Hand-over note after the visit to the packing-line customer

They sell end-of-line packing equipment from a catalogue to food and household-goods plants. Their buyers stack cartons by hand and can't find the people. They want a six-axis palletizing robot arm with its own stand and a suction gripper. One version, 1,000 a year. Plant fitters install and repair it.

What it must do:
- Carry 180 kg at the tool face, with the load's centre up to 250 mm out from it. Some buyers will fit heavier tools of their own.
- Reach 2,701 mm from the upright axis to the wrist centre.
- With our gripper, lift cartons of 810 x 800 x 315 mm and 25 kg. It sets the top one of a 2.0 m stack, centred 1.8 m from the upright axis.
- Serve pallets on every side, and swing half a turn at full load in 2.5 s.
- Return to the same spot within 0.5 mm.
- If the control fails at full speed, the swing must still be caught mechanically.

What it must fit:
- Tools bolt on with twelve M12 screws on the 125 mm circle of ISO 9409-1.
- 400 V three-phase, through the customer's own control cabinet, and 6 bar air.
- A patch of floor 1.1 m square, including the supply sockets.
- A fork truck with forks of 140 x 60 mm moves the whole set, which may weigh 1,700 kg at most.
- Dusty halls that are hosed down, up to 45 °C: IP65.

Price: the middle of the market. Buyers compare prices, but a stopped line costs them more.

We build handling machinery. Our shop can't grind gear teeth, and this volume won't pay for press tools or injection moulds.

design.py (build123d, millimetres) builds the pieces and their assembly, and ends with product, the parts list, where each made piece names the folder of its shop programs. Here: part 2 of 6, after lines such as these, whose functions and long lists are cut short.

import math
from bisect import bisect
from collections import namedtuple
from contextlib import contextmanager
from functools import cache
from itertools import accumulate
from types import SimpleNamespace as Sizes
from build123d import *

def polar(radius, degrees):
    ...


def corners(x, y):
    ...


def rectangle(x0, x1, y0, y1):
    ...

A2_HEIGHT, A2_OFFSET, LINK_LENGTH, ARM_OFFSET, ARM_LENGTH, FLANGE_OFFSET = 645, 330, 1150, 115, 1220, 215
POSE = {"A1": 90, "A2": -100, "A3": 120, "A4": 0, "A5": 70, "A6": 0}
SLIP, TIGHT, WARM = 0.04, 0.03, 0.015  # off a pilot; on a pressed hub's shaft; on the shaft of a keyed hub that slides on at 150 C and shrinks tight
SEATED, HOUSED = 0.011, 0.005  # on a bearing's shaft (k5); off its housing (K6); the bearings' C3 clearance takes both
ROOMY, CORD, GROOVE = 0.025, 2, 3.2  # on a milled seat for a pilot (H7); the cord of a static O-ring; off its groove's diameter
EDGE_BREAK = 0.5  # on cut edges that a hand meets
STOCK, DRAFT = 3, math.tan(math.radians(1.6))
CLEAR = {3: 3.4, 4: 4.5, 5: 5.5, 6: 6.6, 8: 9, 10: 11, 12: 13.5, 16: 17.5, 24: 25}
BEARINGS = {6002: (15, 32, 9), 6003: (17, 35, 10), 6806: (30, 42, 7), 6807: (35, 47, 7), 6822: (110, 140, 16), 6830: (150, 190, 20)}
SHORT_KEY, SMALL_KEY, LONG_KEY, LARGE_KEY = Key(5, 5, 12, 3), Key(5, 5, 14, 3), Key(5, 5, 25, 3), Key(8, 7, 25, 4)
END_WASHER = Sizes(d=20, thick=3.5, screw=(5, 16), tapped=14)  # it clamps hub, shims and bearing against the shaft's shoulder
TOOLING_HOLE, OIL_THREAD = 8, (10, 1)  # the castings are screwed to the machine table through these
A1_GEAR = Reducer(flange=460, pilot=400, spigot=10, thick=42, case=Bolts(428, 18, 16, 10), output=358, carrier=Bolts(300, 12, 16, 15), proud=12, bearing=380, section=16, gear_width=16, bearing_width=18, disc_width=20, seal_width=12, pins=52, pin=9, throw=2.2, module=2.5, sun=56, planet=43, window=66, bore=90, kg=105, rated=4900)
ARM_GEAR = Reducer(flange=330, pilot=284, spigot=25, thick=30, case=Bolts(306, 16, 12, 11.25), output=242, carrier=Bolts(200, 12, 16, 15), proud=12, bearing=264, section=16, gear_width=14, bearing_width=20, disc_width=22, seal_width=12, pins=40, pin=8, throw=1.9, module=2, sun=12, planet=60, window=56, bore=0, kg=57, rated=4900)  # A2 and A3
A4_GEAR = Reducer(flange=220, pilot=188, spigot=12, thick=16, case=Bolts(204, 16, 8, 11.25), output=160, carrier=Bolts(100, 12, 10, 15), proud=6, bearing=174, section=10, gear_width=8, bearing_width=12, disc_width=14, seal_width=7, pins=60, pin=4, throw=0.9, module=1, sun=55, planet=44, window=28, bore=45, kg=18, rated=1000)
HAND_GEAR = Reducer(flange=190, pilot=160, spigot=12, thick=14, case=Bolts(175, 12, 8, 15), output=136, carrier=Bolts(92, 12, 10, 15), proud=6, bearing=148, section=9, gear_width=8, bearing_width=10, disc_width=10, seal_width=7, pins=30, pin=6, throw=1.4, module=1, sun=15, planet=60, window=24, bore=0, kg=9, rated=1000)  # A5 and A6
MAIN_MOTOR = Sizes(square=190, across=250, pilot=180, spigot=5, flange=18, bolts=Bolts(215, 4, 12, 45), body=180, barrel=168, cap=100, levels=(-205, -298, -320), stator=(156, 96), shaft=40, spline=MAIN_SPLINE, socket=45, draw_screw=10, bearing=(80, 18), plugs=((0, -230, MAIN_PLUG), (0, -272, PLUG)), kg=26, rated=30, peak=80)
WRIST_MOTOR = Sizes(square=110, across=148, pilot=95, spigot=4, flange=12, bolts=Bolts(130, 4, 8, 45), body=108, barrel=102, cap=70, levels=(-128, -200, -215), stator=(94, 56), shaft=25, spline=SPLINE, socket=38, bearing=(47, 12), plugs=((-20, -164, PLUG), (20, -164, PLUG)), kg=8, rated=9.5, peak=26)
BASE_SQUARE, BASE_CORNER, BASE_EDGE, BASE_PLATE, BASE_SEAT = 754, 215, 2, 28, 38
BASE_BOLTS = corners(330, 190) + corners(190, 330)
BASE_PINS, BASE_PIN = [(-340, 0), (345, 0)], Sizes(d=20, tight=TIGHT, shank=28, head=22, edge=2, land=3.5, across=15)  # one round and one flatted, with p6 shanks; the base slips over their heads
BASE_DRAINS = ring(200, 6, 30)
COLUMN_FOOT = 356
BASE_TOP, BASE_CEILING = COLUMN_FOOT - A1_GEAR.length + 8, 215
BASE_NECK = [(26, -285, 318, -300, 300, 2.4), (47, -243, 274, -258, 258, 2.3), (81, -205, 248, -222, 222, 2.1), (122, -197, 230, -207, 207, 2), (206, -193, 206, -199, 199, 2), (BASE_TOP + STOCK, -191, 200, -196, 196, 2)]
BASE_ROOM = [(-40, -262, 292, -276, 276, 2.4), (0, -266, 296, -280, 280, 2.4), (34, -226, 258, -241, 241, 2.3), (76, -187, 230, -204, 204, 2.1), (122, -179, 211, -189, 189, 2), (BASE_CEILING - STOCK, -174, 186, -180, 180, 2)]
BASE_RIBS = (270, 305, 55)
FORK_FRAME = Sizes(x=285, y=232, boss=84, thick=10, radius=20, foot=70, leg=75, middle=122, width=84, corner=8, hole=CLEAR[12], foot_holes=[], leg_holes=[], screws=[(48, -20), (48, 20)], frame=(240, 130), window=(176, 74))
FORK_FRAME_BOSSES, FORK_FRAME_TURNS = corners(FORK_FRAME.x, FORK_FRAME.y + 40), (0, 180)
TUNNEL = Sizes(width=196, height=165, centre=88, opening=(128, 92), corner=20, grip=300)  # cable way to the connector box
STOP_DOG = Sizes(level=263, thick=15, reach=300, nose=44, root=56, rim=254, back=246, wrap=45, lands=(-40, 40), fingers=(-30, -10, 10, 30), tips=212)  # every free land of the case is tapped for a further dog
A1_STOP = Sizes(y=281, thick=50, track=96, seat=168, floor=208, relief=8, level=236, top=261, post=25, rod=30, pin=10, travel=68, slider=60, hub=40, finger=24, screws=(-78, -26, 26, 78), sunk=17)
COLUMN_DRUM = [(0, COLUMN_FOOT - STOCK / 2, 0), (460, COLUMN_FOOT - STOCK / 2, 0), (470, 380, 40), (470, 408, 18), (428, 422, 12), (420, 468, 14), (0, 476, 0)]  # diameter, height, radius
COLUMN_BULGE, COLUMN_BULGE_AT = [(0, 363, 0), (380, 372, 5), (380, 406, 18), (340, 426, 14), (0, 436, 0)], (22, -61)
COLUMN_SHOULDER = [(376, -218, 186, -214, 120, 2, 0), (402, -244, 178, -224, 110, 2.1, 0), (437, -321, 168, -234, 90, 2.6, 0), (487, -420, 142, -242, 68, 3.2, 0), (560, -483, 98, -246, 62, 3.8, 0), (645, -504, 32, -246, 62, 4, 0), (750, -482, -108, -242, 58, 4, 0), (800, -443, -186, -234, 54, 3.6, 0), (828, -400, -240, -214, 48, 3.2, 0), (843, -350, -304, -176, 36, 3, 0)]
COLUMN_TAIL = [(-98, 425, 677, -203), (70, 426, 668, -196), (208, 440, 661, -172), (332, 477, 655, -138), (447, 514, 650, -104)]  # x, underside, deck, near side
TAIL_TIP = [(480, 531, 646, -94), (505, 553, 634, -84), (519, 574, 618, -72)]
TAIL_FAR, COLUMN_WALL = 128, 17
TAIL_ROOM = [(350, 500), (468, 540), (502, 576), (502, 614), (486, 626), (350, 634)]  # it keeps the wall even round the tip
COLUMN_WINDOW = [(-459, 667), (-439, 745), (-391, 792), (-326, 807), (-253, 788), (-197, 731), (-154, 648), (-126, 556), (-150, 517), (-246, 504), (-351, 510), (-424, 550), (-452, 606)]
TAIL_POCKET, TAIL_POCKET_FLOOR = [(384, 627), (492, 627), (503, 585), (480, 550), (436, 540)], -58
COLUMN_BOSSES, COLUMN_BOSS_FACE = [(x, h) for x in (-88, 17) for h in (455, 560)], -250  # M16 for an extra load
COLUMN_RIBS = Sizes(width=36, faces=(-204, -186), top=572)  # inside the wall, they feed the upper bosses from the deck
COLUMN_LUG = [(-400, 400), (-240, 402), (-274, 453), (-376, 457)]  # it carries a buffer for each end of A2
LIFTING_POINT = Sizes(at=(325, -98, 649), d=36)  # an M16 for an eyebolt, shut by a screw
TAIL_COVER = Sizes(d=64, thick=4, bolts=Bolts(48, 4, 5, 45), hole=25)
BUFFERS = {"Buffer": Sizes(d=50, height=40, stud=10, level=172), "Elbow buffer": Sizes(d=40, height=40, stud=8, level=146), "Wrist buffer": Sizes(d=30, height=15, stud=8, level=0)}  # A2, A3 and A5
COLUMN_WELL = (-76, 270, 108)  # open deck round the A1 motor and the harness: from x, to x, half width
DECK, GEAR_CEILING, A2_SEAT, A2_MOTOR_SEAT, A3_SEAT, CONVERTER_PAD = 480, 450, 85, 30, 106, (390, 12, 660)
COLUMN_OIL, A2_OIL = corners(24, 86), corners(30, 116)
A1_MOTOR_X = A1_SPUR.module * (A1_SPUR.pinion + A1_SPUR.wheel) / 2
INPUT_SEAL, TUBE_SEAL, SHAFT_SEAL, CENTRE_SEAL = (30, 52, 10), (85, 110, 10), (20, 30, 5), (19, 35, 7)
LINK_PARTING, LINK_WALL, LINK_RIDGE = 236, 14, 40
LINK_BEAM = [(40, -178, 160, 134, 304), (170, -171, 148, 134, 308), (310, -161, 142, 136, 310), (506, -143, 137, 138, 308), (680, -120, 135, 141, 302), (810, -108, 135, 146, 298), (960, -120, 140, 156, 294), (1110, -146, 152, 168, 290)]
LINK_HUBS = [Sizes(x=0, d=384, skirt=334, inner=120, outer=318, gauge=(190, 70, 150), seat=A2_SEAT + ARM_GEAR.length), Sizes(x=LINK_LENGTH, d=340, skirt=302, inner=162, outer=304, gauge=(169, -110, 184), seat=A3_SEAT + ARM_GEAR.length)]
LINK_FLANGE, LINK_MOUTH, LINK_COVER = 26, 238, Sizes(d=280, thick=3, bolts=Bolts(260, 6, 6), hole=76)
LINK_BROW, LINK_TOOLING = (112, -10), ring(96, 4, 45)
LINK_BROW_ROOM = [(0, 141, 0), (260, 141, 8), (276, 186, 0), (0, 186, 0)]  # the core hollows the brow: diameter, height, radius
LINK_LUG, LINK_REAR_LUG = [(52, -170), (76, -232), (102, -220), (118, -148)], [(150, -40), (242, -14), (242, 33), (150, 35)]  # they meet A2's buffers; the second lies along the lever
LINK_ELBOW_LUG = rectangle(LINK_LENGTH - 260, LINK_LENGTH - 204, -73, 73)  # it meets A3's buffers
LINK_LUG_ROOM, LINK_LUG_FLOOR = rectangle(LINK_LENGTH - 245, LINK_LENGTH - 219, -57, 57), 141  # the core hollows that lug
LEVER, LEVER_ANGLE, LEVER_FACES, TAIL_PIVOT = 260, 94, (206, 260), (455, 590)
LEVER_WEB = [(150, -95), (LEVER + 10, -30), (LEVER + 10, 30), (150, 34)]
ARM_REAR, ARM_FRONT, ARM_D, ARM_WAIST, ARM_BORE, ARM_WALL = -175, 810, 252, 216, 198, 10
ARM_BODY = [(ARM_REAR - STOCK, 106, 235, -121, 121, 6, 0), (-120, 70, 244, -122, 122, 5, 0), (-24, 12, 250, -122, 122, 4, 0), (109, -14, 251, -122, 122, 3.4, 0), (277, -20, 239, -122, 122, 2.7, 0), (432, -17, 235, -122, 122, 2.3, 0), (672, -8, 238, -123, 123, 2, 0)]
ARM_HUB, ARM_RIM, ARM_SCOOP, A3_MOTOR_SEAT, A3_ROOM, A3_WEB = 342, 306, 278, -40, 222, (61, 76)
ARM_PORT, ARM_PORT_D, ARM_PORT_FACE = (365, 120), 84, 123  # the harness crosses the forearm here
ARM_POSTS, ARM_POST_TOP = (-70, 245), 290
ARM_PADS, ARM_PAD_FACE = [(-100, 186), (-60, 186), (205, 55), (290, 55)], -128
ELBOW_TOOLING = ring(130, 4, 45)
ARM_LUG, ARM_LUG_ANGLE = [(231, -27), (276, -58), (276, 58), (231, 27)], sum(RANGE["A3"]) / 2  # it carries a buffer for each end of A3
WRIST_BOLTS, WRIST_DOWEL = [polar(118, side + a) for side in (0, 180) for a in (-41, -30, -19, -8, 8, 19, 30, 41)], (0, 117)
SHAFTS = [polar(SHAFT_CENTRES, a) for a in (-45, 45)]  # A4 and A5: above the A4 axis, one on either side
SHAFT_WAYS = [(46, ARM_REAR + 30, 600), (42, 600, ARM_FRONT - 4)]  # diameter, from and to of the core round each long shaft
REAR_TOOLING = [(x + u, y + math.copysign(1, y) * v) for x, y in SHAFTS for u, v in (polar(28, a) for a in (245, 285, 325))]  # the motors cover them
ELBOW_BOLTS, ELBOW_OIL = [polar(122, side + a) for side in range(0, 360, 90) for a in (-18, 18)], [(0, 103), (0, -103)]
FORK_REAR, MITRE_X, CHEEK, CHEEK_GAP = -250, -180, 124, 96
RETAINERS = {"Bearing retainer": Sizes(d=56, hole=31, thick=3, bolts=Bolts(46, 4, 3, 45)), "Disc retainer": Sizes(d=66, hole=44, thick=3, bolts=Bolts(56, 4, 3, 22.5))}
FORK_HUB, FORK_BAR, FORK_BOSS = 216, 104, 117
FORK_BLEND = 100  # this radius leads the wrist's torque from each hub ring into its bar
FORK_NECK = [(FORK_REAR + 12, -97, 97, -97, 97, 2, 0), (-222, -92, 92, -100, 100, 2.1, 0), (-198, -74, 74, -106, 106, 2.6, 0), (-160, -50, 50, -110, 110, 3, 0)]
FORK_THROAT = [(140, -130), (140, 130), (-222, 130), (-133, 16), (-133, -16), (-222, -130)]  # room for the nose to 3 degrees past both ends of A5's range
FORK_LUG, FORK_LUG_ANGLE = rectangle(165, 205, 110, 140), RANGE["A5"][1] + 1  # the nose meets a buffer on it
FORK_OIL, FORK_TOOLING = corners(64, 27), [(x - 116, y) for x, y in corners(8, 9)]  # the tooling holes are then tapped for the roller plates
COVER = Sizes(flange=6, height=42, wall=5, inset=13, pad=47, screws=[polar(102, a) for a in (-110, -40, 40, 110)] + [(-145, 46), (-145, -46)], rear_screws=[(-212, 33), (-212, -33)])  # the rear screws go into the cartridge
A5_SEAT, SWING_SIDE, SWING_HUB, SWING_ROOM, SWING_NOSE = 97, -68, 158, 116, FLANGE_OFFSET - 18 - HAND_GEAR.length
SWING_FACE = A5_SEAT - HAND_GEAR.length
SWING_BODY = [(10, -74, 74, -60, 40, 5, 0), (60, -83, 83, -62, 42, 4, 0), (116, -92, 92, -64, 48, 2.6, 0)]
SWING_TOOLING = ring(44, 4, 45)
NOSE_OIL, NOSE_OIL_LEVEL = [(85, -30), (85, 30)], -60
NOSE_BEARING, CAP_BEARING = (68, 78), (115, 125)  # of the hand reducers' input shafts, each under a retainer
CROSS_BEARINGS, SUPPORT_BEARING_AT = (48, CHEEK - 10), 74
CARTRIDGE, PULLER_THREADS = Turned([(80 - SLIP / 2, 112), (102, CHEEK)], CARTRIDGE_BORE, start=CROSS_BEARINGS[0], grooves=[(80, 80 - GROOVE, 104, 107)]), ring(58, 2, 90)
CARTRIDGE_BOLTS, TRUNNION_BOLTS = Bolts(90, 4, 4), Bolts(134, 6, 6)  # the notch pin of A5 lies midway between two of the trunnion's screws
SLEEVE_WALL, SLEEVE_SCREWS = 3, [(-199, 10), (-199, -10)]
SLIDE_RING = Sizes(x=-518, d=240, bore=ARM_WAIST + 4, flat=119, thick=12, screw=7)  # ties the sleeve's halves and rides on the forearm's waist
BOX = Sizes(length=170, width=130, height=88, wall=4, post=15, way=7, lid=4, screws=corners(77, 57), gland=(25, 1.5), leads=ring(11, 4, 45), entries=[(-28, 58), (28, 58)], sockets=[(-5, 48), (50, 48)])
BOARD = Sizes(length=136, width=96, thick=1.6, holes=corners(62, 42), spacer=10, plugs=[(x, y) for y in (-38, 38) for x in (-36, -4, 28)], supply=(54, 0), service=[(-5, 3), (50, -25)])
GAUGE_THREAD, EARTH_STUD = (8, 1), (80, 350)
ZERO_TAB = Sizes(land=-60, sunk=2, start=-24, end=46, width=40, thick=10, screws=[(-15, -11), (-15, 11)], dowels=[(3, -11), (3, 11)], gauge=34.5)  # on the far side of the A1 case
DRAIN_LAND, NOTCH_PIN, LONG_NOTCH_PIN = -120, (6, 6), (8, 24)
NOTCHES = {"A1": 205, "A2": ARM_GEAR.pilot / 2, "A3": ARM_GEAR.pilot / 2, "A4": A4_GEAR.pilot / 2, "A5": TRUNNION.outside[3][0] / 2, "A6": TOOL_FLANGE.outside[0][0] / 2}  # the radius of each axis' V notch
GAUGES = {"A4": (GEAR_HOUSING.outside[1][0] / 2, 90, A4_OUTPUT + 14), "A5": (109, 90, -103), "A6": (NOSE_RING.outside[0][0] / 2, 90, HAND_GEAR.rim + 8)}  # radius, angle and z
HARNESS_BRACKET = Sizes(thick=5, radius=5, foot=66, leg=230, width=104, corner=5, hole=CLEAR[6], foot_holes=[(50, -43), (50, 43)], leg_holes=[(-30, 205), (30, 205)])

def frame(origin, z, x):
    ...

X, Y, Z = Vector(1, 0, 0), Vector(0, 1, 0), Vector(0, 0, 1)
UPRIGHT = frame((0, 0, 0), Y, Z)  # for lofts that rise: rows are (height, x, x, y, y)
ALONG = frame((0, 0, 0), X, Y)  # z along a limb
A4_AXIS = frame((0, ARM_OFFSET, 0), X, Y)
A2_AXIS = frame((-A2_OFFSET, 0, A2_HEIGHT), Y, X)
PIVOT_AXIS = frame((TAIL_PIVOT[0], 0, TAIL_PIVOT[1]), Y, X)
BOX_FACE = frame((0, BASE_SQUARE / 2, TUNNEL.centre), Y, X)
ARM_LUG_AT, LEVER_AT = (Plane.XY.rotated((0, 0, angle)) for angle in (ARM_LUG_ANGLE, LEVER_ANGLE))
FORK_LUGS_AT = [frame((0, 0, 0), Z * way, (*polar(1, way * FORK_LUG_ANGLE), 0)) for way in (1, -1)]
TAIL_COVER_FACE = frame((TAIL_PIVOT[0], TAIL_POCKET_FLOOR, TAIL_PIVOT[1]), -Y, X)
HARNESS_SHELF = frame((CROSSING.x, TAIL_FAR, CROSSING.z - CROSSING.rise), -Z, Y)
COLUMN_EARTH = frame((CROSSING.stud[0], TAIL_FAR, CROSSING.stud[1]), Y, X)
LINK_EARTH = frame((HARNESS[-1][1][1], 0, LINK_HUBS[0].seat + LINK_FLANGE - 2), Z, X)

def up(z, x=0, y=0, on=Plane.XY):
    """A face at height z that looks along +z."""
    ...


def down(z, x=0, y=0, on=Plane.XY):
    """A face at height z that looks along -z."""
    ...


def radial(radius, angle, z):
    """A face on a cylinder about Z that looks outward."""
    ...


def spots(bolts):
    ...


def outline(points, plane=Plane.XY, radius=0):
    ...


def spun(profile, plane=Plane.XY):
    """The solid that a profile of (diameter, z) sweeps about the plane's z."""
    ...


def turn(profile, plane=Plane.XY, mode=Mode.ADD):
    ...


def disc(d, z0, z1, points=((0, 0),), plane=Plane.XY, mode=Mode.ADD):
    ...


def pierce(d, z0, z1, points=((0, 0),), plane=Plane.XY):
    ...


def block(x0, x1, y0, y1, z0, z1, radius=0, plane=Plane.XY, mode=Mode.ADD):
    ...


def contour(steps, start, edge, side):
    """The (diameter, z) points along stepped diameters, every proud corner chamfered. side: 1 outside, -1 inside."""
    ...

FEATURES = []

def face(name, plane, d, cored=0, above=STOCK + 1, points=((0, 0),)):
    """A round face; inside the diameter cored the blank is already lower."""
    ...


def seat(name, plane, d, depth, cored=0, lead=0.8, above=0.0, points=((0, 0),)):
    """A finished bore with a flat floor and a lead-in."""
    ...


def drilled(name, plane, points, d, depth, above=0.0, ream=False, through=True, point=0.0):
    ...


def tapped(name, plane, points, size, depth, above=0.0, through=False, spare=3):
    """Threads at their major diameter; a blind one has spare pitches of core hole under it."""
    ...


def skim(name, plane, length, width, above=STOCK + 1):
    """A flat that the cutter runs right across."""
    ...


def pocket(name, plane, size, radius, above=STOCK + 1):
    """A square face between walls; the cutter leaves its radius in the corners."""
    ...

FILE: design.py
def broken(name, *planes, size=EDGE_BREAK):
    """A chamfer round the face that lies in each plane."""
    for plane in planes:
        rim = max((f for f in faces().filter_by(plane) if abs(plane.to_local_coords(f.center()).Z) < 0.01), key=lambda f: f.area).outer_wire()
        FEATURES.append(Sizes(kind="edge", name=name, plane=plane, points=[], rim=rim, size=size))
        chamfer(rim.edges(), size)


def key_face(d, z):
    return frame((d / 2, 0, z), X, Z)


def keyseat(name, d, z, key=SMALL_KEY):
    plane = key_face(d, z)
    FEATURES.append(Sizes(kind="slot", name=name, plane=plane, points=[(0, 0)], length=key.length + 0.2, width=key.width, above=0.1, depth=key.sunk))
    with BuildSketch(plane.offset(-key.sunk)) as slot:
        SlotOverall(key.length + 0.2, key.width)
    extrude(slot.sketch, key.height, mode=Mode.SUBTRACT)


def end_thread(plane):
    tapped("end screw", plane, [(0, 0)], END_WASHER.screw[0], END_WASHER.tapped)


def keyway_top(d, key):
    return d / 2 + key.height - key.sunk + 0.3


def keyed_bore(d, z0, z1, key=SMALL_KEY):
    turn([(0, z0), *contour([(d, z1)], z0, 0.5, -1), (0, z1)], mode=Mode.SUBTRACT)
    block(0, keyway_top(d, key), -key.width / 2, key.width / 2, z0, z1, mode=Mode.SUBTRACT)


def tooth_outline(module, teeth, backlash, cone=0, steps=4, tip=1.0):
    """Involute teeth, as (height over the pitch circle, degrees); on a bevel gear, those of its back cone."""
    stretch = math.cos(math.radians(cone))
    pitch, root = module * teeth / 2 / stretch, -1.25 * module
    base, thick = pitch * math.cos(math.radians(20)), module * math.pi / 2 - backlash
    involute = lambda r: math.tan(a := math.acos(min(1, base / r))) - a
    half = lambda h: math.degrees(thick / 2 / pitch + involute(pitch) - involute(pitch + h)) / stretch
    low = max(root, base - pitch)
    heights = [root] * (low > root + 0.05 * module) + [low + (tip * module - low) * k / steps for k in range(steps + 1)]
    flank = [(h, -half(h)) for h in heights] + [(h, half(h)) for h in heights[::-1]]
    return [(h, a + 360 * k / teeth) for k in range(teeth) for h, a in flank]


def spur(module, teeth, z0, z1, backlash, first=0, mode=Mode.ADD, **form):
    points = [polar(module * teeth / 2 + h, a + first) for h, a in tooth_outline(module, teeth, backlash, **form)]
    extrude(Face(Wire.make_polygon([(x, y, z0) for x, y in points])), z1 - z0, dir=Z, mode=mode)


def hobbed(module, teeth, z0, z1, backlash, **form):
    """Cuts the gaps between the teeth."""
    with BuildPart(mode=Mode.PRIVATE) as gaps:
        disc(module * (teeth + 4), z0, z1)
        spur(module, teeth, z0, z1, backlash, mode=Mode.SUBTRACT, tip=1.1, **form)
    add(gaps.part, mode=Mode.SUBTRACT)


def splined(s, z0, z1, play=SLIP / 2):
    hobbed(s.module, s.teeth, z0, z1, play)


def v_notch(plane, length, depth):
    """A notch of 90 degrees along the face's x; the zero gauge finds its lowest point."""
    extrude(outline([(0, -depth), (2 * depth, depth), (-2 * depth, depth)], frame(plane.origin, plane.x_dir, plane.y_dir)), length / 2, both=True, mode=Mode.SUBTRACT)


# ================================================================ cast forms
def section(x, y0, y1, z0, z1, n, mid, slope):
    """The outline across X at x: y0 to y1 wide at height mid, z0 to z1 high. n: 2 an ellipse, 6 nearly square. Both halves lean in from mid by slope, the draft."""
    y, half, edges = (y0 + y1) / 2, (y1 - y0) / 2, []
    for high in (z1 - mid, z0 - mid):
        lean = min(slope * abs(high), 0.6 * half)
        turns = [k * math.pi / 400 for k in range(401)]
        rise = [abs(math.sin(t)) ** (2 / n) if 0 < k < 400 else 0 for k, t in enumerate(turns)]
        fine = [(x, y + (half - lean * r) * math.copysign(abs(math.cos(t)) ** (2 / n), math.cos(t)), mid + high * r) for t, r in zip(turns, rise)]
        run = [0, *accumulate(math.dist(a, b) for a, b in zip(fine, fine[1:]))]
        marks = [(bisect(run, s := run[-1] * k / 12) - 1, s) for k in range(1, 12)]
        points = [Vector(fine[0]), *(Vector(fine[i]) + (Vector(fine[i + 1]) - Vector(fine[i])) * ((s - run[i]) / (run[i + 1] - run[i])) for i, s in marks), Vector(fine[-1])]
        ways = [Vector(0, -lean, way * high).normalized() * (run[-1] / 12) for way in (1, -1)]
        edges.append(Edge.make_spline(points, ways, parameters=list(range(13)), scale=False))
    return Wire(edges)


def even(rows, count=16):
    """Rows at even steps, on curves that pass through the given ones and never overshoot them."""
    steps = [math.hypot(b[0] - a[0], max(abs(v - u) for u, v in zip(a[1:5], b[1:5]))) for a, b in zip(rows, rows[1:])]
    rates = [[(v - u) / h for u, v in zip(a, b)] for a, b, h in zip(rows, rows[1:], steps)]
    slopes = [rates[0], *([2 * p * q / (p + q) if p * q > 0 else 0 for p, q in zip(a, b)] for a, b in zip(rates, rates[1:])), rates[-1]]
    out = []
    for i in range(count):
        s, k = i * sum(steps) / (count - 1), 0
        while k < len(steps) - 1 and s > steps[k]:
            s, k = s - steps[k], k + 1
        t, h = s / steps[k], steps[k]
        out.append([(1 + 2 * t) * (1 - t) ** 2 * a + t * (1 - t) ** 2 * h * p + t * t * (3 - 2 * t) * b + t * t * (t - 1) * h * q for a, b, p, q in zip(rows[k], rows[k + 1], slopes[k], slopes[k + 1])])
    return out


def inset(rows, wall):
    """The rows of the room that lies a wall's thickness inside."""
    near = [(rows[max(k - 1, 0)], rows[min(k + 1, len(rows) - 1)]) for k in range(len(rows))]
    return [(r[0], *(r[i] + wall * math.hypot(1, (b[i] - a[i]) / (b[0] - a[0])) * (1 if i % 2 else -1) for i in range(1, 5)), *r[5:]) for r, (a, b) in zip(rows, near)]


def body(rows, at=Plane.XY, draft=DRAFT, wall=0, count=16):
    """A smooth solid along X through rows (x, y0, y1, z0, z1, n, mid); with wall, the room inside it."""
    rows = inset(even([(*r[:6], r[6] if len(r) > 6 else 0) for r in rows], count), wall)
    return Solid.make_loft([at * section(*r, draft) for r in rows])


def rounded_wire(points, radii):
    """A closed run of lines through the points, with a radius at each corner that has one."""
    points, stops = [Vector(p) for p in points], []
    for k, (p, radius) in enumerate(zip(points, radii)):
        a, b = (points[k - 1] - p).normalized(), (points[(k + 1) % len(points)] - p).normalized()
        half = math.radians(a.get_angle(b)) / 2
        stops.append((p + a * (radius / math.tan(half)), p + (a + b).normalized() * (radius / math.sin(half) - radius), p + b * (radius / math.tan(half))))
    edges = []
    for k, (stop, radius) in enumerate(zip(stops, radii)):
        edges += ([Edge.make_three_point_arc(*stop)] if radius else []) + [Edge.make_line(stop[2], stops[(k + 1) % len(stops)][0])]
    return Wire(edges)


def beam(rows, mid, radius, ridge=0, at=Plane.XY, count=14):
    """A flat-sided solid along X through rows (x, y0, y1, z0, z1), with round edges, draft from mid, and a ridge down its low side."""
    wires = []
    for x, y0, y1, z0, z1 in even(rows, count):
        low, high, r = DRAFT * (mid - z0 - ridge), DRAFT * (z1 - mid), min(radius, (y1 - y0) / 3)
        points = [(y0, mid, 0), (y0 + low, z0 + ridge, r), *[((y0 + y1) / 2, z0, r)] * bool(ridge), (y1 - low, z0 + ridge, r), (y1, mid, 0), (y1 - high, z1, r), (y0 + high, z1, r)]
        wires.append(at * rounded_wire([(x, y, z) for y, z, _ in points], [p[2] for p in points]))
    return Solid.make_loft(wires)


def drafted(points, rise):
    """A pad's outline at a height rise from its widest, and its scale there."""
    cx, cy = (sum(p[i] for p in points) / len(points) for i in (0, 1))
    reach = min(abs((b[0] - a[0]) * (cy - a[1]) - (b[1] - a[1]) * (cx - a[0])) / math.dist(a, b) for a, b in zip(points, [*points[1:], points[0]]))
    f = 1 - DRAFT * abs(rise) / reach
    return [(cx + (x - cx) * f, cy + (y - cy) * f) for x, y in points], f


def pad(points, z0, z1, mid, radius, at=Plane.XY):
    """A convex outline that is widest at mid and drafted toward z0 and z1."""
    levels = [(z, *drafted(points, z - mid)) for z in sorted({z0, mid, z1})]
    return Solid.make_loft([at * rounded_wire([(x, y, z) for x, y in level], [radius * f] * len(points)) for z, level, f in levels], ruled=True)


def flank(points, k, z, mid, at):
    """The side of a pad that ends at its corner k, at the height z."""
    (a, b), (c, _) = ([at.from_local_coords((*drafted(points, h - mid)[0][j], h)) for j in (k - 1, k)] for h in (z, z + 1))
    return frame((a + b) / 2, (b - a).cross(c - a if z != mid else at.z_dir), b - a)


def buffer_seats(name):
    z = BUFFERS[name].level
    return {
        "Buffer": [flank(COLUMN_LUG, k, -z, 0, Plane.XZ) for k in (0, 2)],
        "Elbow buffer": [flank(ARM_LUG, k, z, 100, ARM_LUG_AT) for k in (1, 3)],
        "Wrist buffer": [flank(FORK_LUG, 1, z, 0, at) for at in FORK_LUGS_AT],
    }[name]


def buffer_threads(name):
    for at in buffer_seats(name):
        tapped("buffers", at, [(0, 0)], BUFFERS[name].stud, 14, above=1)


def retainer_threads(name, plane, through=False):
    bolts = RETAINERS[name].bolts
    tapped("retainer screws", plane, spots(bolts), bolts.size, 9, through=through)


def boss(d, z0, z1, mid, at=Plane.XY, edge=0):
    """A round boss that is d across at mid and drafted toward z0 and z1, whose free ends have a round edge."""
    side = [(d / 2 - DRAFT * abs(z - mid), 0, z) for z in sorted({z0, mid, z1})]
    wire = rounded_wire([(0, 0, z0), *side, (0, 0, z1)], [0, *(edge * (p[2] != mid) for p in side), 0])
    return at * Solid.revolve(Face(wire), 360, Axis.Z)


def rounded(profile, toward=X):
    """The solid that a profile of (diameter, z, corner radius) sweeps about Z."""
    wire = rounded_wire([toward * (d / 2) + Z * z for d, z, _ in profile], [radius for *_, radius in profile])
    return Solid.revolve(Face(wire), 360, Axis.Z)


def blend(solid, radius):
    """Adds a solid, with a fillet along its seam."""
    add(solid)
    fillet(edges(Select.NEW), radius)


def casting(form, cores):
    add(form)
    for core in cores:
        add(core, mode=Mode.SUBTRACT)


# ================================================================ castings: the outer form with its stock, the cores, and the machined piece
@cache
def base_form():
    half = BASE_SQUARE / 2
    with BuildPart() as form:
        add(pad(corners(half, half), -STOCK, BASE_PLATE, -STOCK, BASE_CORNER))
        fillet(edges().group_by(Axis.Z)[-1], BASE_EDGE)
        add(body(BASE_NECK, UPRIGHT, draft=0))
        for angle in BASE_RIBS:
            blend(Solid.make_loft([Wire.make_circle(r, up(z, *polar(out, angle))) for z, out, r in ((20, 250, 60), (70, 194, 48), (150, 174, 42), (240, 158, 34))]), 14)
        add([boss(76, BASE_PLATE - 5, BASE_SEAT + STOCK, BASE_PLATE - 5, up(0, x, y), edge=6) for x, y in BASE_BOLTS])
        add([boss(FORK_FRAME.boss, BASE_PLATE - 5, BASE_SEAT + STOCK, BASE_PLATE - 5, up(0, x, y), edge=3) for x, y in FORK_FRAME_BOSSES])
        add(pad(rectangle(-TUNNEL.width / 2, TUNNEL.width / 2, 120, half + 12), -STOCK, TUNNEL.height, -STOCK, 4))
        add(pad(corners(TUNNEL.width / 2 - 6, A1_STOP.thick / 2 + 3), TUNNEL.height - 2, A1_STOP.seat + STOCK, TUNNEL.height - 2, 4, up(0, 0, A1_STOP.y)))
        turn([(0, BASE_TOP - 13), (250, BASE_TOP - 13), (262, BASE_TOP + 5), (0, BASE_TOP + 5)], mode=Mode.SUBTRACT)
    return form.part


def base_prints():
    half = BASE_SQUARE / 2
    face_print = Solid.make_loft([Wire.make_polygon([(x, y, z) for x, y in rectangle(-w, w, half, half + t)]) for z, w, t in ((-STOCK, 118, 70), (TUNNEL.height + 15, 110, 62))], ruled=True)
    return [spun([(0, 150), (262, 150), (262, BASE_CEILING - STOCK), (250, BASE_CEILING + 4), (84, BASE_CEILING + 4), (78, 300), (0, 300)]), face_print, pad(rectangle(-300, 330, -312, 312), -45, -STOCK, -STOCK, 200)]


def base_cores():
    (w, h), half = TUNNEL.opening, BASE_SQUARE / 2
    with BuildPart() as core:
        add(body(BASE_ROOM, UPRIGHT, draft=0))
        add(base_prints())
        block(-w / 2, w / 2, -h / 2, h / 2, 100 - half, 20, radius=TUNNEL.corner, plane=BOX_FACE)
    return [core.part]


A1_NOTCH = radial(NOTCHES["A1"], POSE["A1"] - ZERO_TAB.land, STOP_DOG.level + STOP_DOG.thick / 2 - ZERO_TAB.gauge)


def make_base():
    with BuildPart() as base:
        casting(base_form(), base_cores())
        drilled("drain holes", up(BASE_TOP - 13), BASE_DRAINS, TOOLING_HOLE, BASE_TOP - BASE_CEILING - 17)
        face("foot", down(0), 894, cored=524)
        face("seat of the carrier screws", down(BASE_CEILING), A1_GEAR.carrier.circle + 32, cored=250)
        drilled("locating holes", down(0), BASE_PINS, BASE_PIN.d, BASE_PLATE, ream=True)
        face("top", up(BASE_TOP), 410, cored=250)
        seat("pilot of the A1 carrier", up(BASE_TOP), A1_GEAR.output + ROOMY, 8, cored=250)
        seat("stop of the cable tube", up(BASE_TOP - 13), 104, STOCK, cored=78, lead=0, above=1)
        drilled("carrier screws", up(BASE_TOP - 8), spots(A1_GEAR.carrier), CLEAR[16], BASE_TOP - 8 - BASE_CEILING)
        face("seats of the foot bolts", up(BASE_SEAT), 80, points=BASE_BOLTS)
        drilled("foot bolts", up(BASE_SEAT), BASE_BOLTS, CLEAR[24], BASE_SEAT)
        face("seats of the fork frames", up(BASE_SEAT), FORK_FRAME.boss + 4, points=FORK_FRAME_BOSSES)
        tapped("fork frames", up(BASE_SEAT), [p for u, v in FORK_FRAME.screws for p in corners(FORK_FRAME.x + v, FORK_FRAME.y + u)], 12, 24)
        skim("seat of the stop bridge", up(A1_STOP.seat, 0, A1_STOP.y), TUNNEL.width, A1_STOP.thick + 10)
        tapped("stop bridge", up(A1_STOP.seat, 0, A1_STOP.y), [(x, 0) for x in A1_STOP.screws], 16, 25)
        drilled("notch pin", A1_NOTCH.offset(-8), [(0, 0)], LONG_NOTCH_PIN[0], LONG_NOTCH_PIN[1] - 8, ream=True, through=False)
        tapped("connector box", BOX_FACE, BOX.screws, 5, 12)
        tapped("earth stud", up(TUNNEL.height), [EARTH_STUD], 8, 15)
    return base.part


def tail_rows(rows):
    return [(x, low, high, -TAIL_FAR, -near) for x, low, high, near in rows]


@cache
def column_form():
    x, y, top = CONVERTER_PAD
    with BuildPart() as form:
        add(body(COLUMN_SHOULDER, UPRIGHT, 1.5 * DRAFT, count=28))
        blend(rounded(COLUMN_DRUM, Y), 8)
        add(Pos(*COLUMN_BULGE_AT) * rounded(COLUMN_BULGE, Y))
        blend([spun([(0, 196), (52, 196), (32, STOCK - COLUMN_BOSS_FACE), (0, STOCK - COLUMN_BOSS_FACE)], up(0, *p, Plane.XZ)) for p in COLUMN_BOSSES], 8)
        add(beam(tail_rows(COLUMN_TAIL + TAIL_TIP), 0, 16, at=Plane.XZ, count=22).split(Plane((COLUMN_TAIL[0][0], 20, 0), z_dir=(1, -3 * DRAFT, 0))))
        add(boss(340, 12, A2_SEAT + STOCK, 12, A2_AXIS))
        turn([(0, TAIL_FAR - 20), (106, TAIL_FAR - 20), (84, LEVER_FACES[1] + STOCK), (0, LEVER_FACES[1] + STOCK)], PIVOT_AXIS)
        add(pad(COLUMN_LUG, -202, 40, 0, 5, Plane.XZ))
        add(pad([(-380, 436), (-280, 436), (-280, 484), (-400, 490)], -80, 34, 0, 5, Plane.XZ))
        add(pad(rectangle(x - 92, x + 92, 625, top + STOCK + 1), -y - 70, 70 - y, 0, 3, Plane.XZ))
        add(pad(TAIL_POCKET, -TAIL_POCKET_FLOOR, 135, 135, 12, Plane.XZ), mode=Mode.SUBTRACT)
        add(boss(ARM_GEAR.pilot - 2 * STOCK, A2_SEAT - ARM_GEAR.spigot - 6, A2_SEAT + 5, A2_SEAT + 5, A2_AXIS, edge=4), mode=Mode.SUBTRACT)
    return form.part


def column_prints():
    x0, x1, half = COLUMN_WELL
    rims = [Wire([Edge.make_spline([Vector(-A2_OFFSET + (x + A2_OFFSET) * f, y, A2_HEIGHT + (h - A2_HEIGHT) * f) for x, h in COLUMN_WINDOW], periodic=True)]) for y, f in ((-130, 1.02), (-320, 0.98))]
    gear_room = [(0, COLUMN_FOOT - 20), (392, COLUMN_FOOT - 20), (392, 400), (376, GEAR_CEILING - 10), (360, GEAR_CEILING - STOCK), (100, GEAR_CEILING - STOCK), (100, DECK + 20), (0, DECK + 20)]
    return [Solid.make_loft(rims, ruled=True), pad(rectangle(x0, x1, 560, 750), -half, half, 0, 12, Plane.XZ), spun(gear_room)]


@cache
def column_cores():
    window, well, gear_room = column_prints()
    with BuildPart() as core:
        add(body(inset(COLUMN_SHOULDER, COLUMN_WALL)[2:-2] + [(822, -372, -272, -180, 20, 3.2, 0)], UPRIGHT))
        add(beam(inset(tail_rows([(COLUMN_WELL[0] + 6, *COLUMN_TAIL[0][1:]), *COLUMN_TAIL[1:-1], (372, 490, 653, -126)]), COLUMN_WALL), 0, 10, at=Plane.XZ, count=8))
        add(pad(TAIL_ROOM, COLUMN_WALL + 1 - TAIL_FAR, 42, 0, 8, Plane.XZ))
        disc(62, 60, LEVER_FACES[0], plane=PIVOT_AXIS)
        add(window)
        add(well)
        pierce(452, 400, DECK + STOCK)
        block(0, A1_MOTOR_X + 108, -230, 230, 400, DECK + STOCK, mode=Mode.SUBTRACT)
        pierce(330, A2_MOTOR_SEAT - STOCK, 120, plane=A2_AXIS)
        for (x, _), y in zip(COLUMN_BOSSES[1::2], COLUMN_RIBS.faces):
            block(x - COLUMN_RIBS.width / 2, x + COLUMN_RIBS.width / 2, COLUMN_BOSS_FACE, y, 400, COLUMN_RIBS.top, radius=6, mode=Mode.SUBTRACT)
        add(gear_room)
        disc(56, GEAR_CEILING - 10, DECK + 10, [(A1_MOTOR_X, 0)])
    return [core.part]

def make_column():
    x, y, top = CONVERTER_PAD
    motor, a2_motor, a2_case, pivot = up(DECK, A1_MOTOR_X), down(A2_MOTOR_SEAT, on=A2_AXIS), up(A2_SEAT, on=A2_AXIS), up(LEVER_FACES[1], on=PIVOT_AXIS)
    wall = A2_SEAT - ARM_GEAR.spigot - 6 - A2_MOTOR_SEAT
    with BuildPart() as column:
        casting(column_form(), column_cores())
        tapped("A1 oil holes", up(DECK + STOCK), COLUMN_OIL, OIL_THREAD, DECK - GEAR_CEILING + 2 * STOCK, through=True)
        tapped("A2 oil holes", up(A2_MOTOR_SEAT + wall, on=A2_AXIS), A2_OIL, OIL_THREAD, wall + STOCK, through=True)
        face("foot", down(COLUMN_FOOT), 472, cored=390)
        seat("pilot of the A1 case", down(COLUMN_FOOT), A1_GEAR.pilot + ROOMY, A1_GEAR.spigot + 1, cored=390)
        tapped("A1 case screws", down(COLUMN_FOOT), spots(A1_GEAR.case), 16, 30)
        seat("bearing of the centre gear", down(GEAR_CEILING - STOCK), BEARINGS[6822][1] + ROOMY, BEARINGS[6822][2] + STOCK, cored=100)
        seat("relief for its inner ring", down(GEAR_CEILING + BEARINGS[6822][2]), 132, 1.5, cored=100, lead=0)
        seat("seal of the cable tube", up(DECK + STOCK), TUBE_SEAL[1], TUBE_SEAL[2] + STOCK, cored=100)
        pocket("A1 motor face", motor, 196, 20)
        seat("pilot of the A1 motor", motor, MAIN_MOTOR.pilot + ROOMY, MAIN_MOTOR.spigot + 1, cored=54)
        seat("way for the pinion", motor.offset(-MAIN_MOTOR.spigot - 1), 66, DECK - GEAR_CEILING - 2, cored=54, lead=0)
        tapped("A1 motor screws", motor, spots(MAIN_MOTOR.bolts), 12, 20)
        skim("pad of the converter box", up(top, x, y), 190, 146, above=STOCK + 2)
        tapped("converter box", up(top, x, y), BOX.screws, 5, 12)
        tapped("board spacers", up(top, x, y), BOARD.holes, 3, 8)
        face("lifting point", up(LIFTING_POINT.at[2]), LIFTING_POINT.d, above=8, points=[LIFTING_POINT.at[:2]])
        tapped("eyebolt thread", up(LIFTING_POINT.at[2]), [LIFTING_POINT.at[:2]], 16, COLUMN_WALL, through=True)
        face("A2 case face", a2_case, 346, cored=274)
        seat("pilot of the A2 case", a2_case, ARM_GEAR.pilot + ROOMY, ARM_GEAR.spigot + 1, cored=274)
        tapped("A2 case screws", a2_case, spots(ARM_GEAR.case), 12, 24)
        seat("A2 input seal", up(A2_MOTOR_SEAT + wall, on=A2_AXIS), INPUT_SEAL[1], INPUT_SEAL[2])
        seat("way for the A2 input gear", up(A2_MOTOR_SEAT + wall - INPUT_SEAL[2], on=A2_AXIS), 44, wall + STOCK + 1 - INPUT_SEAL[2], lead=0)
        face("balancer pivot face", pivot, 90)
        seat("balancer pivot", pivot, 32, 25)
        tapped("balancer pivot screw", pivot.offset(-25), [(0, 0)], 16, LEVER_FACES[1] - LEVER_FACES[0] - 25, through=True)
        pocket("A2 motor face", a2_motor, 196, 20)
        seat("pilot of the A2 motor", a2_motor, MAIN_MOTOR.pilot + ROOMY, MAIN_MOTOR.spigot + 1, cored=42)
        tapped("A2 motor screws", a2_motor, spots(MAIN_MOTOR.bolts), 12, 15, spare=2)
        face("bosses for an extra load", up(-COLUMN_BOSS_FACE, on=Plane.XZ), 40, points=COLUMN_BOSSES)
        tapped("threads for an extra load", up(-COLUMN_BOSS_FACE, on=Plane.XZ), COLUMN_BOSSES, 16, 20)
        tapped("harness bracket", Plane(HARNESS_SHELF.location * Plane.YZ.location), HARNESS_BRACKET.leg_holes, 6, 13)
        tapped("earth stud", COLUMN_EARTH, [(0, 0)], 8, 13)
        drilled("sand hole of the tail", TAIL_COVER_FACE, [(0, 0)], TAIL_COVER.hole, 18)
        tapped("tail cover", TAIL_COVER_FACE, spots(TAIL_COVER.bolts), 5, 9)
        buffer_threads("Buffer")
        broken("rim", down(COLUMN_FOOT), up(top), a2_case, pivot)
    return column.part


@cache
def link_form():
    lever = polar(LEVER, LEVER_ANGLE)
    with BuildPart() as form:
        add(beam(LINK_BEAM, LINK_PARTING, 26, LINK_RIDGE))
        for hub in LINK_HUBS:
            blend(boss(hub.d, hub.inner, hub.outer - 4, LINK_PARTING, up(0, hub.x), edge=14), 12)
            add(boss(LINK_COVER.d + 4, hub.outer - 8, hub.outer + STOCK, hub.outer - 8, up(0, hub.x)))
        add(Solid.make_loft([Wire.make_circle(r, up(z, *LINK_BROW)) for z, r in ((126, 128), (134, 144), (190, 154))], ruled=True))
        add(pad(LINK_LUG, 124, 250, LINK_PARTING, 5))
        add(pad(LINK_REAR_LUG, 142, 250, LINK_PARTING, 5, LEVER_AT))
        add(pad(LINK_ELBOW_LUG, 127, 194, 194, 6))
        add(pad(LEVER_WEB, LEVER_FACES[0] + 6, LEVER_FACES[1] - 4, LINK_PARTING, 8, LEVER_AT))
        add(boss(78, LEVER_FACES[0], LEVER_FACES[1] + STOCK, LINK_PARTING, up(0, *lever), edge=3))
        for hub in LINK_HUBS:
            gear, mouth, skirt = ARM_GEAR, hub.seat - 8 - STOCK, hub.skirt
            turn([(0, 100), (skirt + 4, 100), (skirt - 2, mouth - 5), (skirt - 14, mouth + 1), (gear.carrier.circle - 36, mouth + 1), (gear.carrier.circle - 46, hub.seat + 6), (0, hub.seat + 6)], up(0, hub.x), Mode.SUBTRACT)
    return form.part


def link_prints():
    return [boss(LINK_MOUTH + 2, hub.outer - 34, hub.outer + 50, hub.outer - 34, up(0, hub.x)) for hub in LINK_HUBS]


@cache
def link_cores():
    with BuildPart() as core:
        add(beam(inset(LINK_BEAM, LINK_WALL), LINK_PARTING, 14, LINK_RIDGE - 4))
        add(Pos(*LINK_BROW) * rounded(LINK_BROW_ROOM, Y))
        add(pad(LINK_LUG_ROOM, LINK_LUG_FLOOR, 200, 200, 8))
        for hub in LINK_HUBS:
            floor, relief = hub.seat + LINK_FLANGE + STOCK, ARM_GEAR.carrier.circle - 40
            turn([(0, 100), (hub.d - 8, 100), (hub.d - 8, hub.seat - 20), (hub.d - 70, floor + 1), (0, floor + 1)], up(0, hub.x), Mode.SUBTRACT)
            turn([(0, floor - 5), (relief - 8, floor - 5), (relief, floor), (hub.d - 62, floor), (hub.d - 46, floor + 10), (hub.d - 46, hub.outer - 34), (hub.d - 62, hub.outer - 23), (0, hub.outer - 23)], up(0, hub.x))
        add(link_prints())
    return [core.part]


def gauge_face(hub):
    return Plane(Pos(hub.x, 0) * radial(*hub.gauge).location)


def make_link_arm():
    pivot = up(LEVER_FACES[1], *polar(LEVER, LEVER_ANGLE))
    with BuildPart() as link:
        casting(link_form(), link_cores())
        for axis, hub in zip(("A2", "A3"), LINK_HUBS):
            gear, inside = ARM_GEAR, up(hub.seat + LINK_FLANGE, hub.x)
            drilled(f"{axis} tooling holes", inside.offset(-2), LINK_TOOLING, TOOLING_HOLE, LINK_FLANGE - 8)
            seat(f"pilot of the {axis} carrier", down(hub.seat - 10, hub.x), gear.output + ROOMY, 10, cored=gear.carrier.circle - 46)
            face(f"{axis} cover face", up(hub.outer, hub.x), LINK_COVER.d + 10, cored=LINK_MOUTH - 4)
            face(f"seat of the {axis} carrier screws", inside, gear.carrier.circle + 30, cored=gear.carrier.circle - 50)
            drilled(f"{axis} carrier screws", inside, spots(gear.carrier), CLEAR[16], LINK_FLANGE)
            tapped(f"{axis} cover screws", up(hub.outer, hub.x), spots(LINK_COVER.bolts), 6, 12)
            tapped(f"{axis} zero gauge", gauge_face(hub), [(0, 0)], GAUGE_THREAD, 25, through=True)
        tapped("earth stud", LINK_EARTH, [(0, 0)], 8, LINK_FLANGE - 8, through=True)
        face("lever face", pivot, 82)
        seat("balancer pivot", pivot, 32, 25)
        tapped("balancer pivot screw", pivot.offset(-25), [(0, 0)], 16, LEVER_FACES[1] - LEVER_FACES[0] - 25, through=True)
    return link.part


@cache
def forearm_form():
    with BuildPart() as form:
        add(body(ARM_BODY, count=22))
        turn([(0, 660), (ARM_WAIST + 16, 660), (ARM_WAIST + 16, 673), (ARM_WAIST, 683), (ARM_WAIST, 755), (ARM_D, 778), (ARM_D, ARM_FRONT + STOCK), (0, ARM_FRONT + STOCK)], A4_AXIS)
        blend(rounded([(0, A3_MOTOR_SEAT - 12, 0), (ARM_RIM, A3_MOTOR_SEAT - 12, 4), (ARM_HUB, -7, 40), (ARM_HUB - 7.5, A3_SEAT + 22, 4), (0, A3_SEAT + 22, 0)]), 8)
        add([spun([(0, 225), (52, 225), (34, 262), (32, ARM_POST_TOP + STOCK), (0, ARM_POST_TOP + STOCK)], frame((x, 0, 0), Y, X)) for x in ARM_POSTS])
        add([boss(30, ARM_PAD_FACE - STOCK, -90, -90, up(0, *p)) for p in ARM_PADS])
        add(pad(ARM_LUG, 100, 168, 100, 4, ARM_LUG_AT))
        add(boss(ARM_SCOOP + 6, -140, A3_MOTOR_SEAT - STOCK, -140), mode=Mode.SUBTRACT)
        add(boss(ARM_GEAR.pilot - 2 * STOCK, A3_WEB[1], A3_SEAT + 15, A3_SEAT + 15, edge=4), mode=Mode.SUBTRACT)
        turn([(0, A3_SEAT + STOCK), (ARM_HUB + 6, A3_SEAT + STOCK), (ARM_HUB + 40, 135), (0, 135)], mode=Mode.SUBTRACT)
    return form.part


def forearm_prints():
    mouth, belly = A3_ROOM - 2 * STOCK, ARM_RIM - 30
    gear_room = [(0, A3_MOTOR_SEAT - 45), (mouth - 4, A3_MOTOR_SEAT - 45), (mouth, A3_MOTOR_SEAT + 10), (mouth + 8, -16), (belly - 12, -13), (belly, -5), (belly, A3_WEB[0] - 8), (belly - 16, A3_WEB[0]), (0, A3_WEB[0])]
    return [spun([(0, 620), (ARM_BORE, 620), (ARM_BORE, ARM_FRONT + 90), (0, ARM_FRONT + 110)], A4_AXIS), boss(ARM_PORT_D, -170, 170, 0, up(0, *ARM_PORT)), spun(gear_room)]


@cache
def forearm_cores():
    *prints, gear_room = forearm_prints()
    rows = [(ARM_REAR + 22, 92, *ARM_BODY[0][2:])] + ARM_BODY[1:-1] + [(655, *ARM_BODY[-1][1:])]
    with BuildPart() as core:
        add(body(rows, wall=ARM_WALL))
        pierce(ARM_RIM - 4, -150, 150)
        pierce(ARM_HUB + 34, A3_WEB[1] - 2, 150)
        for d, start, end in SHAFT_WAYS:
            disc(d, start, end, SHAFTS, A4_AXIS)
        add(prints)
    return [core.part, gear_room]


def make_forearm():
    rear, front, case, motor = down(ARM_REAR, on=A4_AXIS), up(ARM_FRONT, on=A4_AXIS), up(A3_SEAT), down(A3_MOTOR_SEAT)
    pads = [(x, -y) for x, y in ARM_PADS]
    with BuildPart() as forearm:
        casting(forearm_form(), forearm_cores())
        drilled("oil ways in the web", up(A3_WEB[1]), ELBOW_TOOLING, TOOLING_HOLE, A3_WEB[1] - A3_WEB[0])
        drilled("rear tooling holes", rear, REAR_TOOLING, TOOLING_HOLE, 24, above=2 * STOCK)
        drilled("room for the tie bolts' heads", rear, REAR_TOOLING, 18, 9, above=2 * STOCK, through=False, point=5.4)
        face("A3 case face", case, ARM_HUB + 4, cored=274)
        seat("pilot of the A3 case", case, ARM_GEAR.pilot + ROOMY, ARM_GEAR.spigot + 1, cored=274)
        seat("way for the A3 input gear", up(A3_WEB[1]), 50, 16, lead=0)
        tapped("A3 case screws", case, spots(ARM_GEAR.case), 12, 31)
        for side in (up(ARM_PORT_FACE, *ARM_PORT), down(-ARM_PORT_FACE, *ARM_PORT)):
            seat("harness port", side, ARM_PORT_D, 24, cored=ARM_PORT_D - 8, lead=0)
        face("A3 motor flange face", motor, ARM_SCOOP - 6, cored=210)
        seat("pilot of the motor flange", motor, A3_ROOM + ROOMY, 9, cored=210)
        tapped("motor flange screws", motor, ELBOW_BOLTS, 8, 16)
        face("pads", down(ARM_PAD_FACE), 40, points=pads)
        tapped("pad threads", down(ARM_PAD_FACE), pads, 8, 13)
        face("wrist face", front, ARM_D + 8, cored=ARM_BORE - 2)
        seat("pilot of the wrist", front, 204 + ROOMY, 6, cored=ARM_BORE - 2)
        tapped("wrist screws", front, WRIST_BOLTS, 8, 25)
        skim("wrist motor face", down(ARM_REAR, SHAFTS[0][0], on=A4_AXIS), 140, 250)
        seat("pilots of the wrist motors", rear, WRIST_MOTOR.pilot, WRIST_MOTOR.spigot + 1, points=SHAFTS)
        seat("ways for the shafts", rear.offset(-WRIST_MOTOR.spigot - 1), 36, 19, lead=0, points=SHAFTS)
        tapped("wrist motor screws", rear, [(x + u, y + v) for x, y in SHAFTS for u, v in spots(WRIST_MOTOR.bolts)], 8, 15)
        face("posts", frame((0, ARM_POST_TOP, 0), Y, X), 40, points=[(x, 0) for x in ARM_POSTS])
        tapped("post threads", frame((0, ARM_POST_TOP, 0), Y, X), [(x, 0) for x in ARM_POSTS], 12, 24)
        buffer_threads("Elbow buffer")
    return forearm.part


def cheek(less, z0, z1, mid, edge=0):
    """The outline of the fork's cheek, made smaller all round by less."""
    bar = FORK_BAR / 2 - less
    with BuildPart() as shape:
        add(boss(FORK_HUB - 2 * less, z0, z1, mid, edge=edge))
        add(boss(2 * bar, z0, z1, mid, up(0, MITRE_X), edge=edge))
        levels = sorted({z0, mid, z1})
        side = [(MITRE_X, way * (bar - DRAFT * abs(z - mid)), z) for way in (1, -1) for z in levels[::way]]
        extrude(Face(rounded_wire(side, [edge * (p[2] != mid) for p in side])), -MITRE_X, dir=X)
    return shape.part


@cache
def fork_form():
    with BuildPart() as form:
        add(cheek(-3.5, -CHEEK - STOCK, CHEEK + STOCK, 0))
        fillet(edges().filter_by(GeomType.PARABOLA), FORK_BLEND)  # where the drafted bar meets the hub
        add(body(FORK_NECK))
        add(boss(FORK_BOSS, -CHEEK - STOCK, CHEEK + STOCK, 0, up(0, MITRE_X)))
        turn([(0, FORK_REAR - STOCK), (A4_GEAR.flange + 1, FORK_REAR - STOCK), (A4_GEAR.flange + 1, FORK_REAR + 24), (184, FORK_REAR + 32), (0, FORK_REAR + 32)], ALONG)
        add([pad(FORK_LUG, -19, 19, 0, 3, at) for at in FORK_LUGS_AT])
        for way in (1, -1):
            add(pad(rectangle(-138, -90, -18, 18), *sorted((way * (CHEEK - 7), way * (CHEEK + 5))), way * (CHEEK + 5), 6), mode=Mode.SUBTRACT)
    return form.part


def fork_prints():
    hubs = [(0, -170), (178, -170), (183, -60), (152, -60), (154, 0), (148, 170), (0, 170)]
    return [pad(FORK_THROAT, -CHEEK_GAP, CHEEK_GAP, 0, 0), spun(hubs), boss(74, -170, 170, 0, up(0, MITRE_X)), spun([(0, FORK_REAR - 70), (A4_GEAR.pilot - 8, FORK_REAR - 55), (A4_GEAR.pilot - 8, FORK_REAR + 19), (116, FORK_REAR + 19), (114, FORK_REAR + 13), (84, FORK_REAR + 13), (84, MITRE_X - 10), (0, MITRE_X - 10)], ALONG)]


@cache
def fork_cores():
    throat, *bores = fork_prints()
    with BuildPart() as core:
        add(throat)
        pierce(FORK_HUB - 2, A5_SEAT - HAND_GEAR.thick - 25, 130)
        pierce(FORK_HUB - 2, -130, SWING_SIDE - 2)
        add(bores)
    return [core.part]


def make_fork():
    rear, case = down(FORK_REAR, on=ALONG), up(A5_SEAT - HAND_GEAR.thick)
    with BuildPart() as fork:
        casting(fork_form(), fork_cores())
        for side in (up(CHEEK - 7), down(7 - CHEEK)):
            tapped("roller plate screws", side, FORK_TOOLING, 6, CHEEK - 7 - CHEEK_GAP, through=True)
        tapped("oil holes", down(FORK_REAR + 19, on=ALONG), FORK_OIL, OIL_THREAD, 54, through=True)
        face("A4 case face", rear, A4_GEAR.flange + 7, cored=A4_GEAR.pilot - 10)
        seat("pilot of the A4 case", rear, A4_GEAR.pilot + ROOMY, A4_GEAR.spigot + 0.5, cored=A4_GEAR.pilot - 10)
        seat("bearing disc", down(FORK_REAR + 13, on=ALONG), 92, 9, cored=82)
        tapped("A4 case screws", rear, spots(A4_GEAR.case), 8, 16)
        for side, plane in (("A5", up(CHEEK)), ("A6", down(-CHEEK))):
            skim(f"{side} cheek", up(0, -62, on=plane), 350, 226)
            seat(f"{side} cartridge collar", up(0, MITRE_X, on=plane), CARTRIDGE.outside[1][0] + 1, CHEEK - 112, cored=67, lead=0)
            seat(f"{side} cartridge", up(112 - CHEEK, MITRE_X, on=plane), 80, 112 - 20, cored=67, lead=0.5)
            tapped(f"{side} cartridge screws", up(112 - CHEEK, MITRE_X, on=plane), spots(CARTRIDGE_BOLTS), CARTRIDGE_BOLTS.size, 10)
            tapped(f"{side} cover screws", plane, COVER.screws, 5, 10)
        seat("room for the A5 flange", up(CHEEK), HAND_GEAR.flange + 2, CHEEK - case.origin.Z, cored=146)
        seat("pilot of the A5 case", case, HAND_GEAR.pilot + ROOMY, 26, cored=146)
        tapped("A5 case screws", case, spots(HAND_GEAR.case), 8, 16)
        seat("support bearing", down(-CHEEK), BEARINGS[6830][1] - HOUSED, CHEEK - SUPPORT_BEARING_AT, cored=176)
        tapped("A5 zero gauge", radial(*GAUGES["A5"]), [(0, 0)], GAUGE_THREAD, 15, through=True)
        buffer_threads("Wrist buffer")
    return fork.part


@cache
def swing_form():
    with BuildPart() as form:
        add(boss(SWING_HUB + 3, SWING_SIDE - STOCK, SWING_FACE + 4 + STOCK, 0))
        add(body(SWING_BODY))
        turn([(0, 100), (180, 112), (190, 117), (190, SWING_NOSE + STOCK), (0, SWING_NOSE + STOCK)], ALONG)
        add(boss(70, SWING_FACE - 5, SWING_FACE + 10, SWING_FACE + 10, edge=3), mode=Mode.SUBTRACT)
    return form.part


def swing_prints():
    floor = SWING_FACE - 13 - STOCK
    gear_room = [(0, -100), (SWING_ROOM - 10, -100), (SWING_ROOM - 5, SWING_SIDE - STOCK), (SWING_ROOM - 7, floor - 1), (70, floor - 1), (64, SWING_FACE - 12), (0, SWING_FACE - 12)]
    return [spun([(0, SWING_NOSE - 14), (152, SWING_NOSE - 14), (152, SWING_NOSE + 55), (0, SWING_NOSE + 70)], ALONG), spun(gear_room)]


def swing_cores():
    nose, gear_room = swing_prints()
    with BuildPart() as core:
        add(beam([(40, -65, 65, -48, 30), (SWING_NOSE - 8, -68, 68, -46, 30)], 0, 24, count=2))
        pierce(SWING_ROOM + 22, -60, 40)
        pierce(56, 0, 78 + STOCK, plane=ALONG)
        add(nose)
    return [core.part, gear_room]


SWING_OIL = radial(SWING_HUB / 2, 180, 0)


def make_swing_housing():
    nose, side, boss_face = up(SWING_NOSE, on=ALONG), down(SWING_SIDE), up(NOSE_BEARING[1], on=ALONG)
    with BuildPart() as swing:
        casting(swing_form(), swing_cores())
        drilled("tooling holes", up(SWING_FACE - 5), SWING_TOOLING, TOOLING_HOLE, 7)
        face("A5 side", up(SWING_FACE + 4), SWING_HUB + 8, cored=66)
        seat("pilot of the A5 carrier", up(SWING_FACE + 4), HAND_GEAR.output + ROOMY, 4, cored=66)
        drilled("A5 carrier screws", up(SWING_FACE), spots(HAND_GEAR.carrier), CLEAR[10], 13 + STOCK)
        face("trunnion face", side, SWING_HUB + 8, cored=110)
        seat("gear room", side, SWING_ROOM, SWING_FACE - 13 - STOCK - SWING_SIDE, cored=SWING_ROOM - 8)
        face("seat of the carrier screws", down(SWING_FACE - 13), SWING_ROOM - 2, cored=64)
        tapped("trunnion screws", side, spots(TRUNNION_BOLTS), 6, 14)
        face("A6 case face", nose, 196, cored=150)
        seat("pilot of the A6 case", nose, HAND_GEAR.pilot + ROOMY, HAND_GEAR.spigot + 1, cored=150)
        tapped("A6 case screws", nose, spots(HAND_GEAR.case), 8, 18)
        face("input bearing boss", boss_face, 58)
        seat("A6 input bearing", boss_face, BEARINGS[6003][1] - HOUSED, BEARINGS[6003][2], lead=0.5)
        seat("A6 input seal", up(NOSE_BEARING[0], on=ALONG), SHAFT_SEAL[1], 16, lead=0.5)
        retainer_threads("Bearing retainer", boss_face)
        tapped("oil holes", SWING_OIL, [(0, 0)], OIL_THREAD, 22, above=2, through=True)
        tapped("oil holes", down(NOSE_OIL_LEVEL), NOSE_OIL, OIL_THREAD, 15, above=4, through=True)
    return swing.part


def belt_cover_room():
    return cheek(COVER.inset + COVER.wall, -3, COVER.height - COVER.wall, -3, edge=6)


@cache
def belt_cover_form():
    with BuildPart() as form:
        add(cheek(0, -2, COVER.flange, -2))
        add(cheek(COVER.inset, 2, COVER.height, 2, edge=12))
        add(boss(34, COVER.height - 8, COVER.pad, COVER.height - 8, up(0, SLEEVE_SCREWS[0][0]), edge=2))
        add(belt_cover_room(), mode=Mode.SUBTRACT)
    return form.part


@cache
def make_belt_cover():
    with BuildPart() as cover:
        casting(belt_cover_form(), [])
        drilled("screw holes", up(COVER.flange), COVER.screws + COVER.rear_screws, CLEAR[5], COVER.flange + 2)
        tapped("sleeve screws", up(COVER.pad), SLEEVE_SCREWS, 5, COVER.pad - COVER.height + COVER.wall + 1, through=True)
        skim("joint face", down(0, -62), 350, 226, above=3)
    return cover.part


def sleeve_dimples(less):
    """The formed hollows that take the screws, seen from outside (less = 0) or from the tool."""
    places = ((SLEEVE_SCREWS[0][0], 30, CHEEK + COVER.pad), (SLIDE_RING.x, 23, SLIDE_RING.flat))
    return [spun([(0, 0), (d + 0.7 * less, 0), (d + 48 + 0.7 * less, 20), (0, 20)], up(z + SLEEVE_WALL - less, x)) for x, d, z in places]
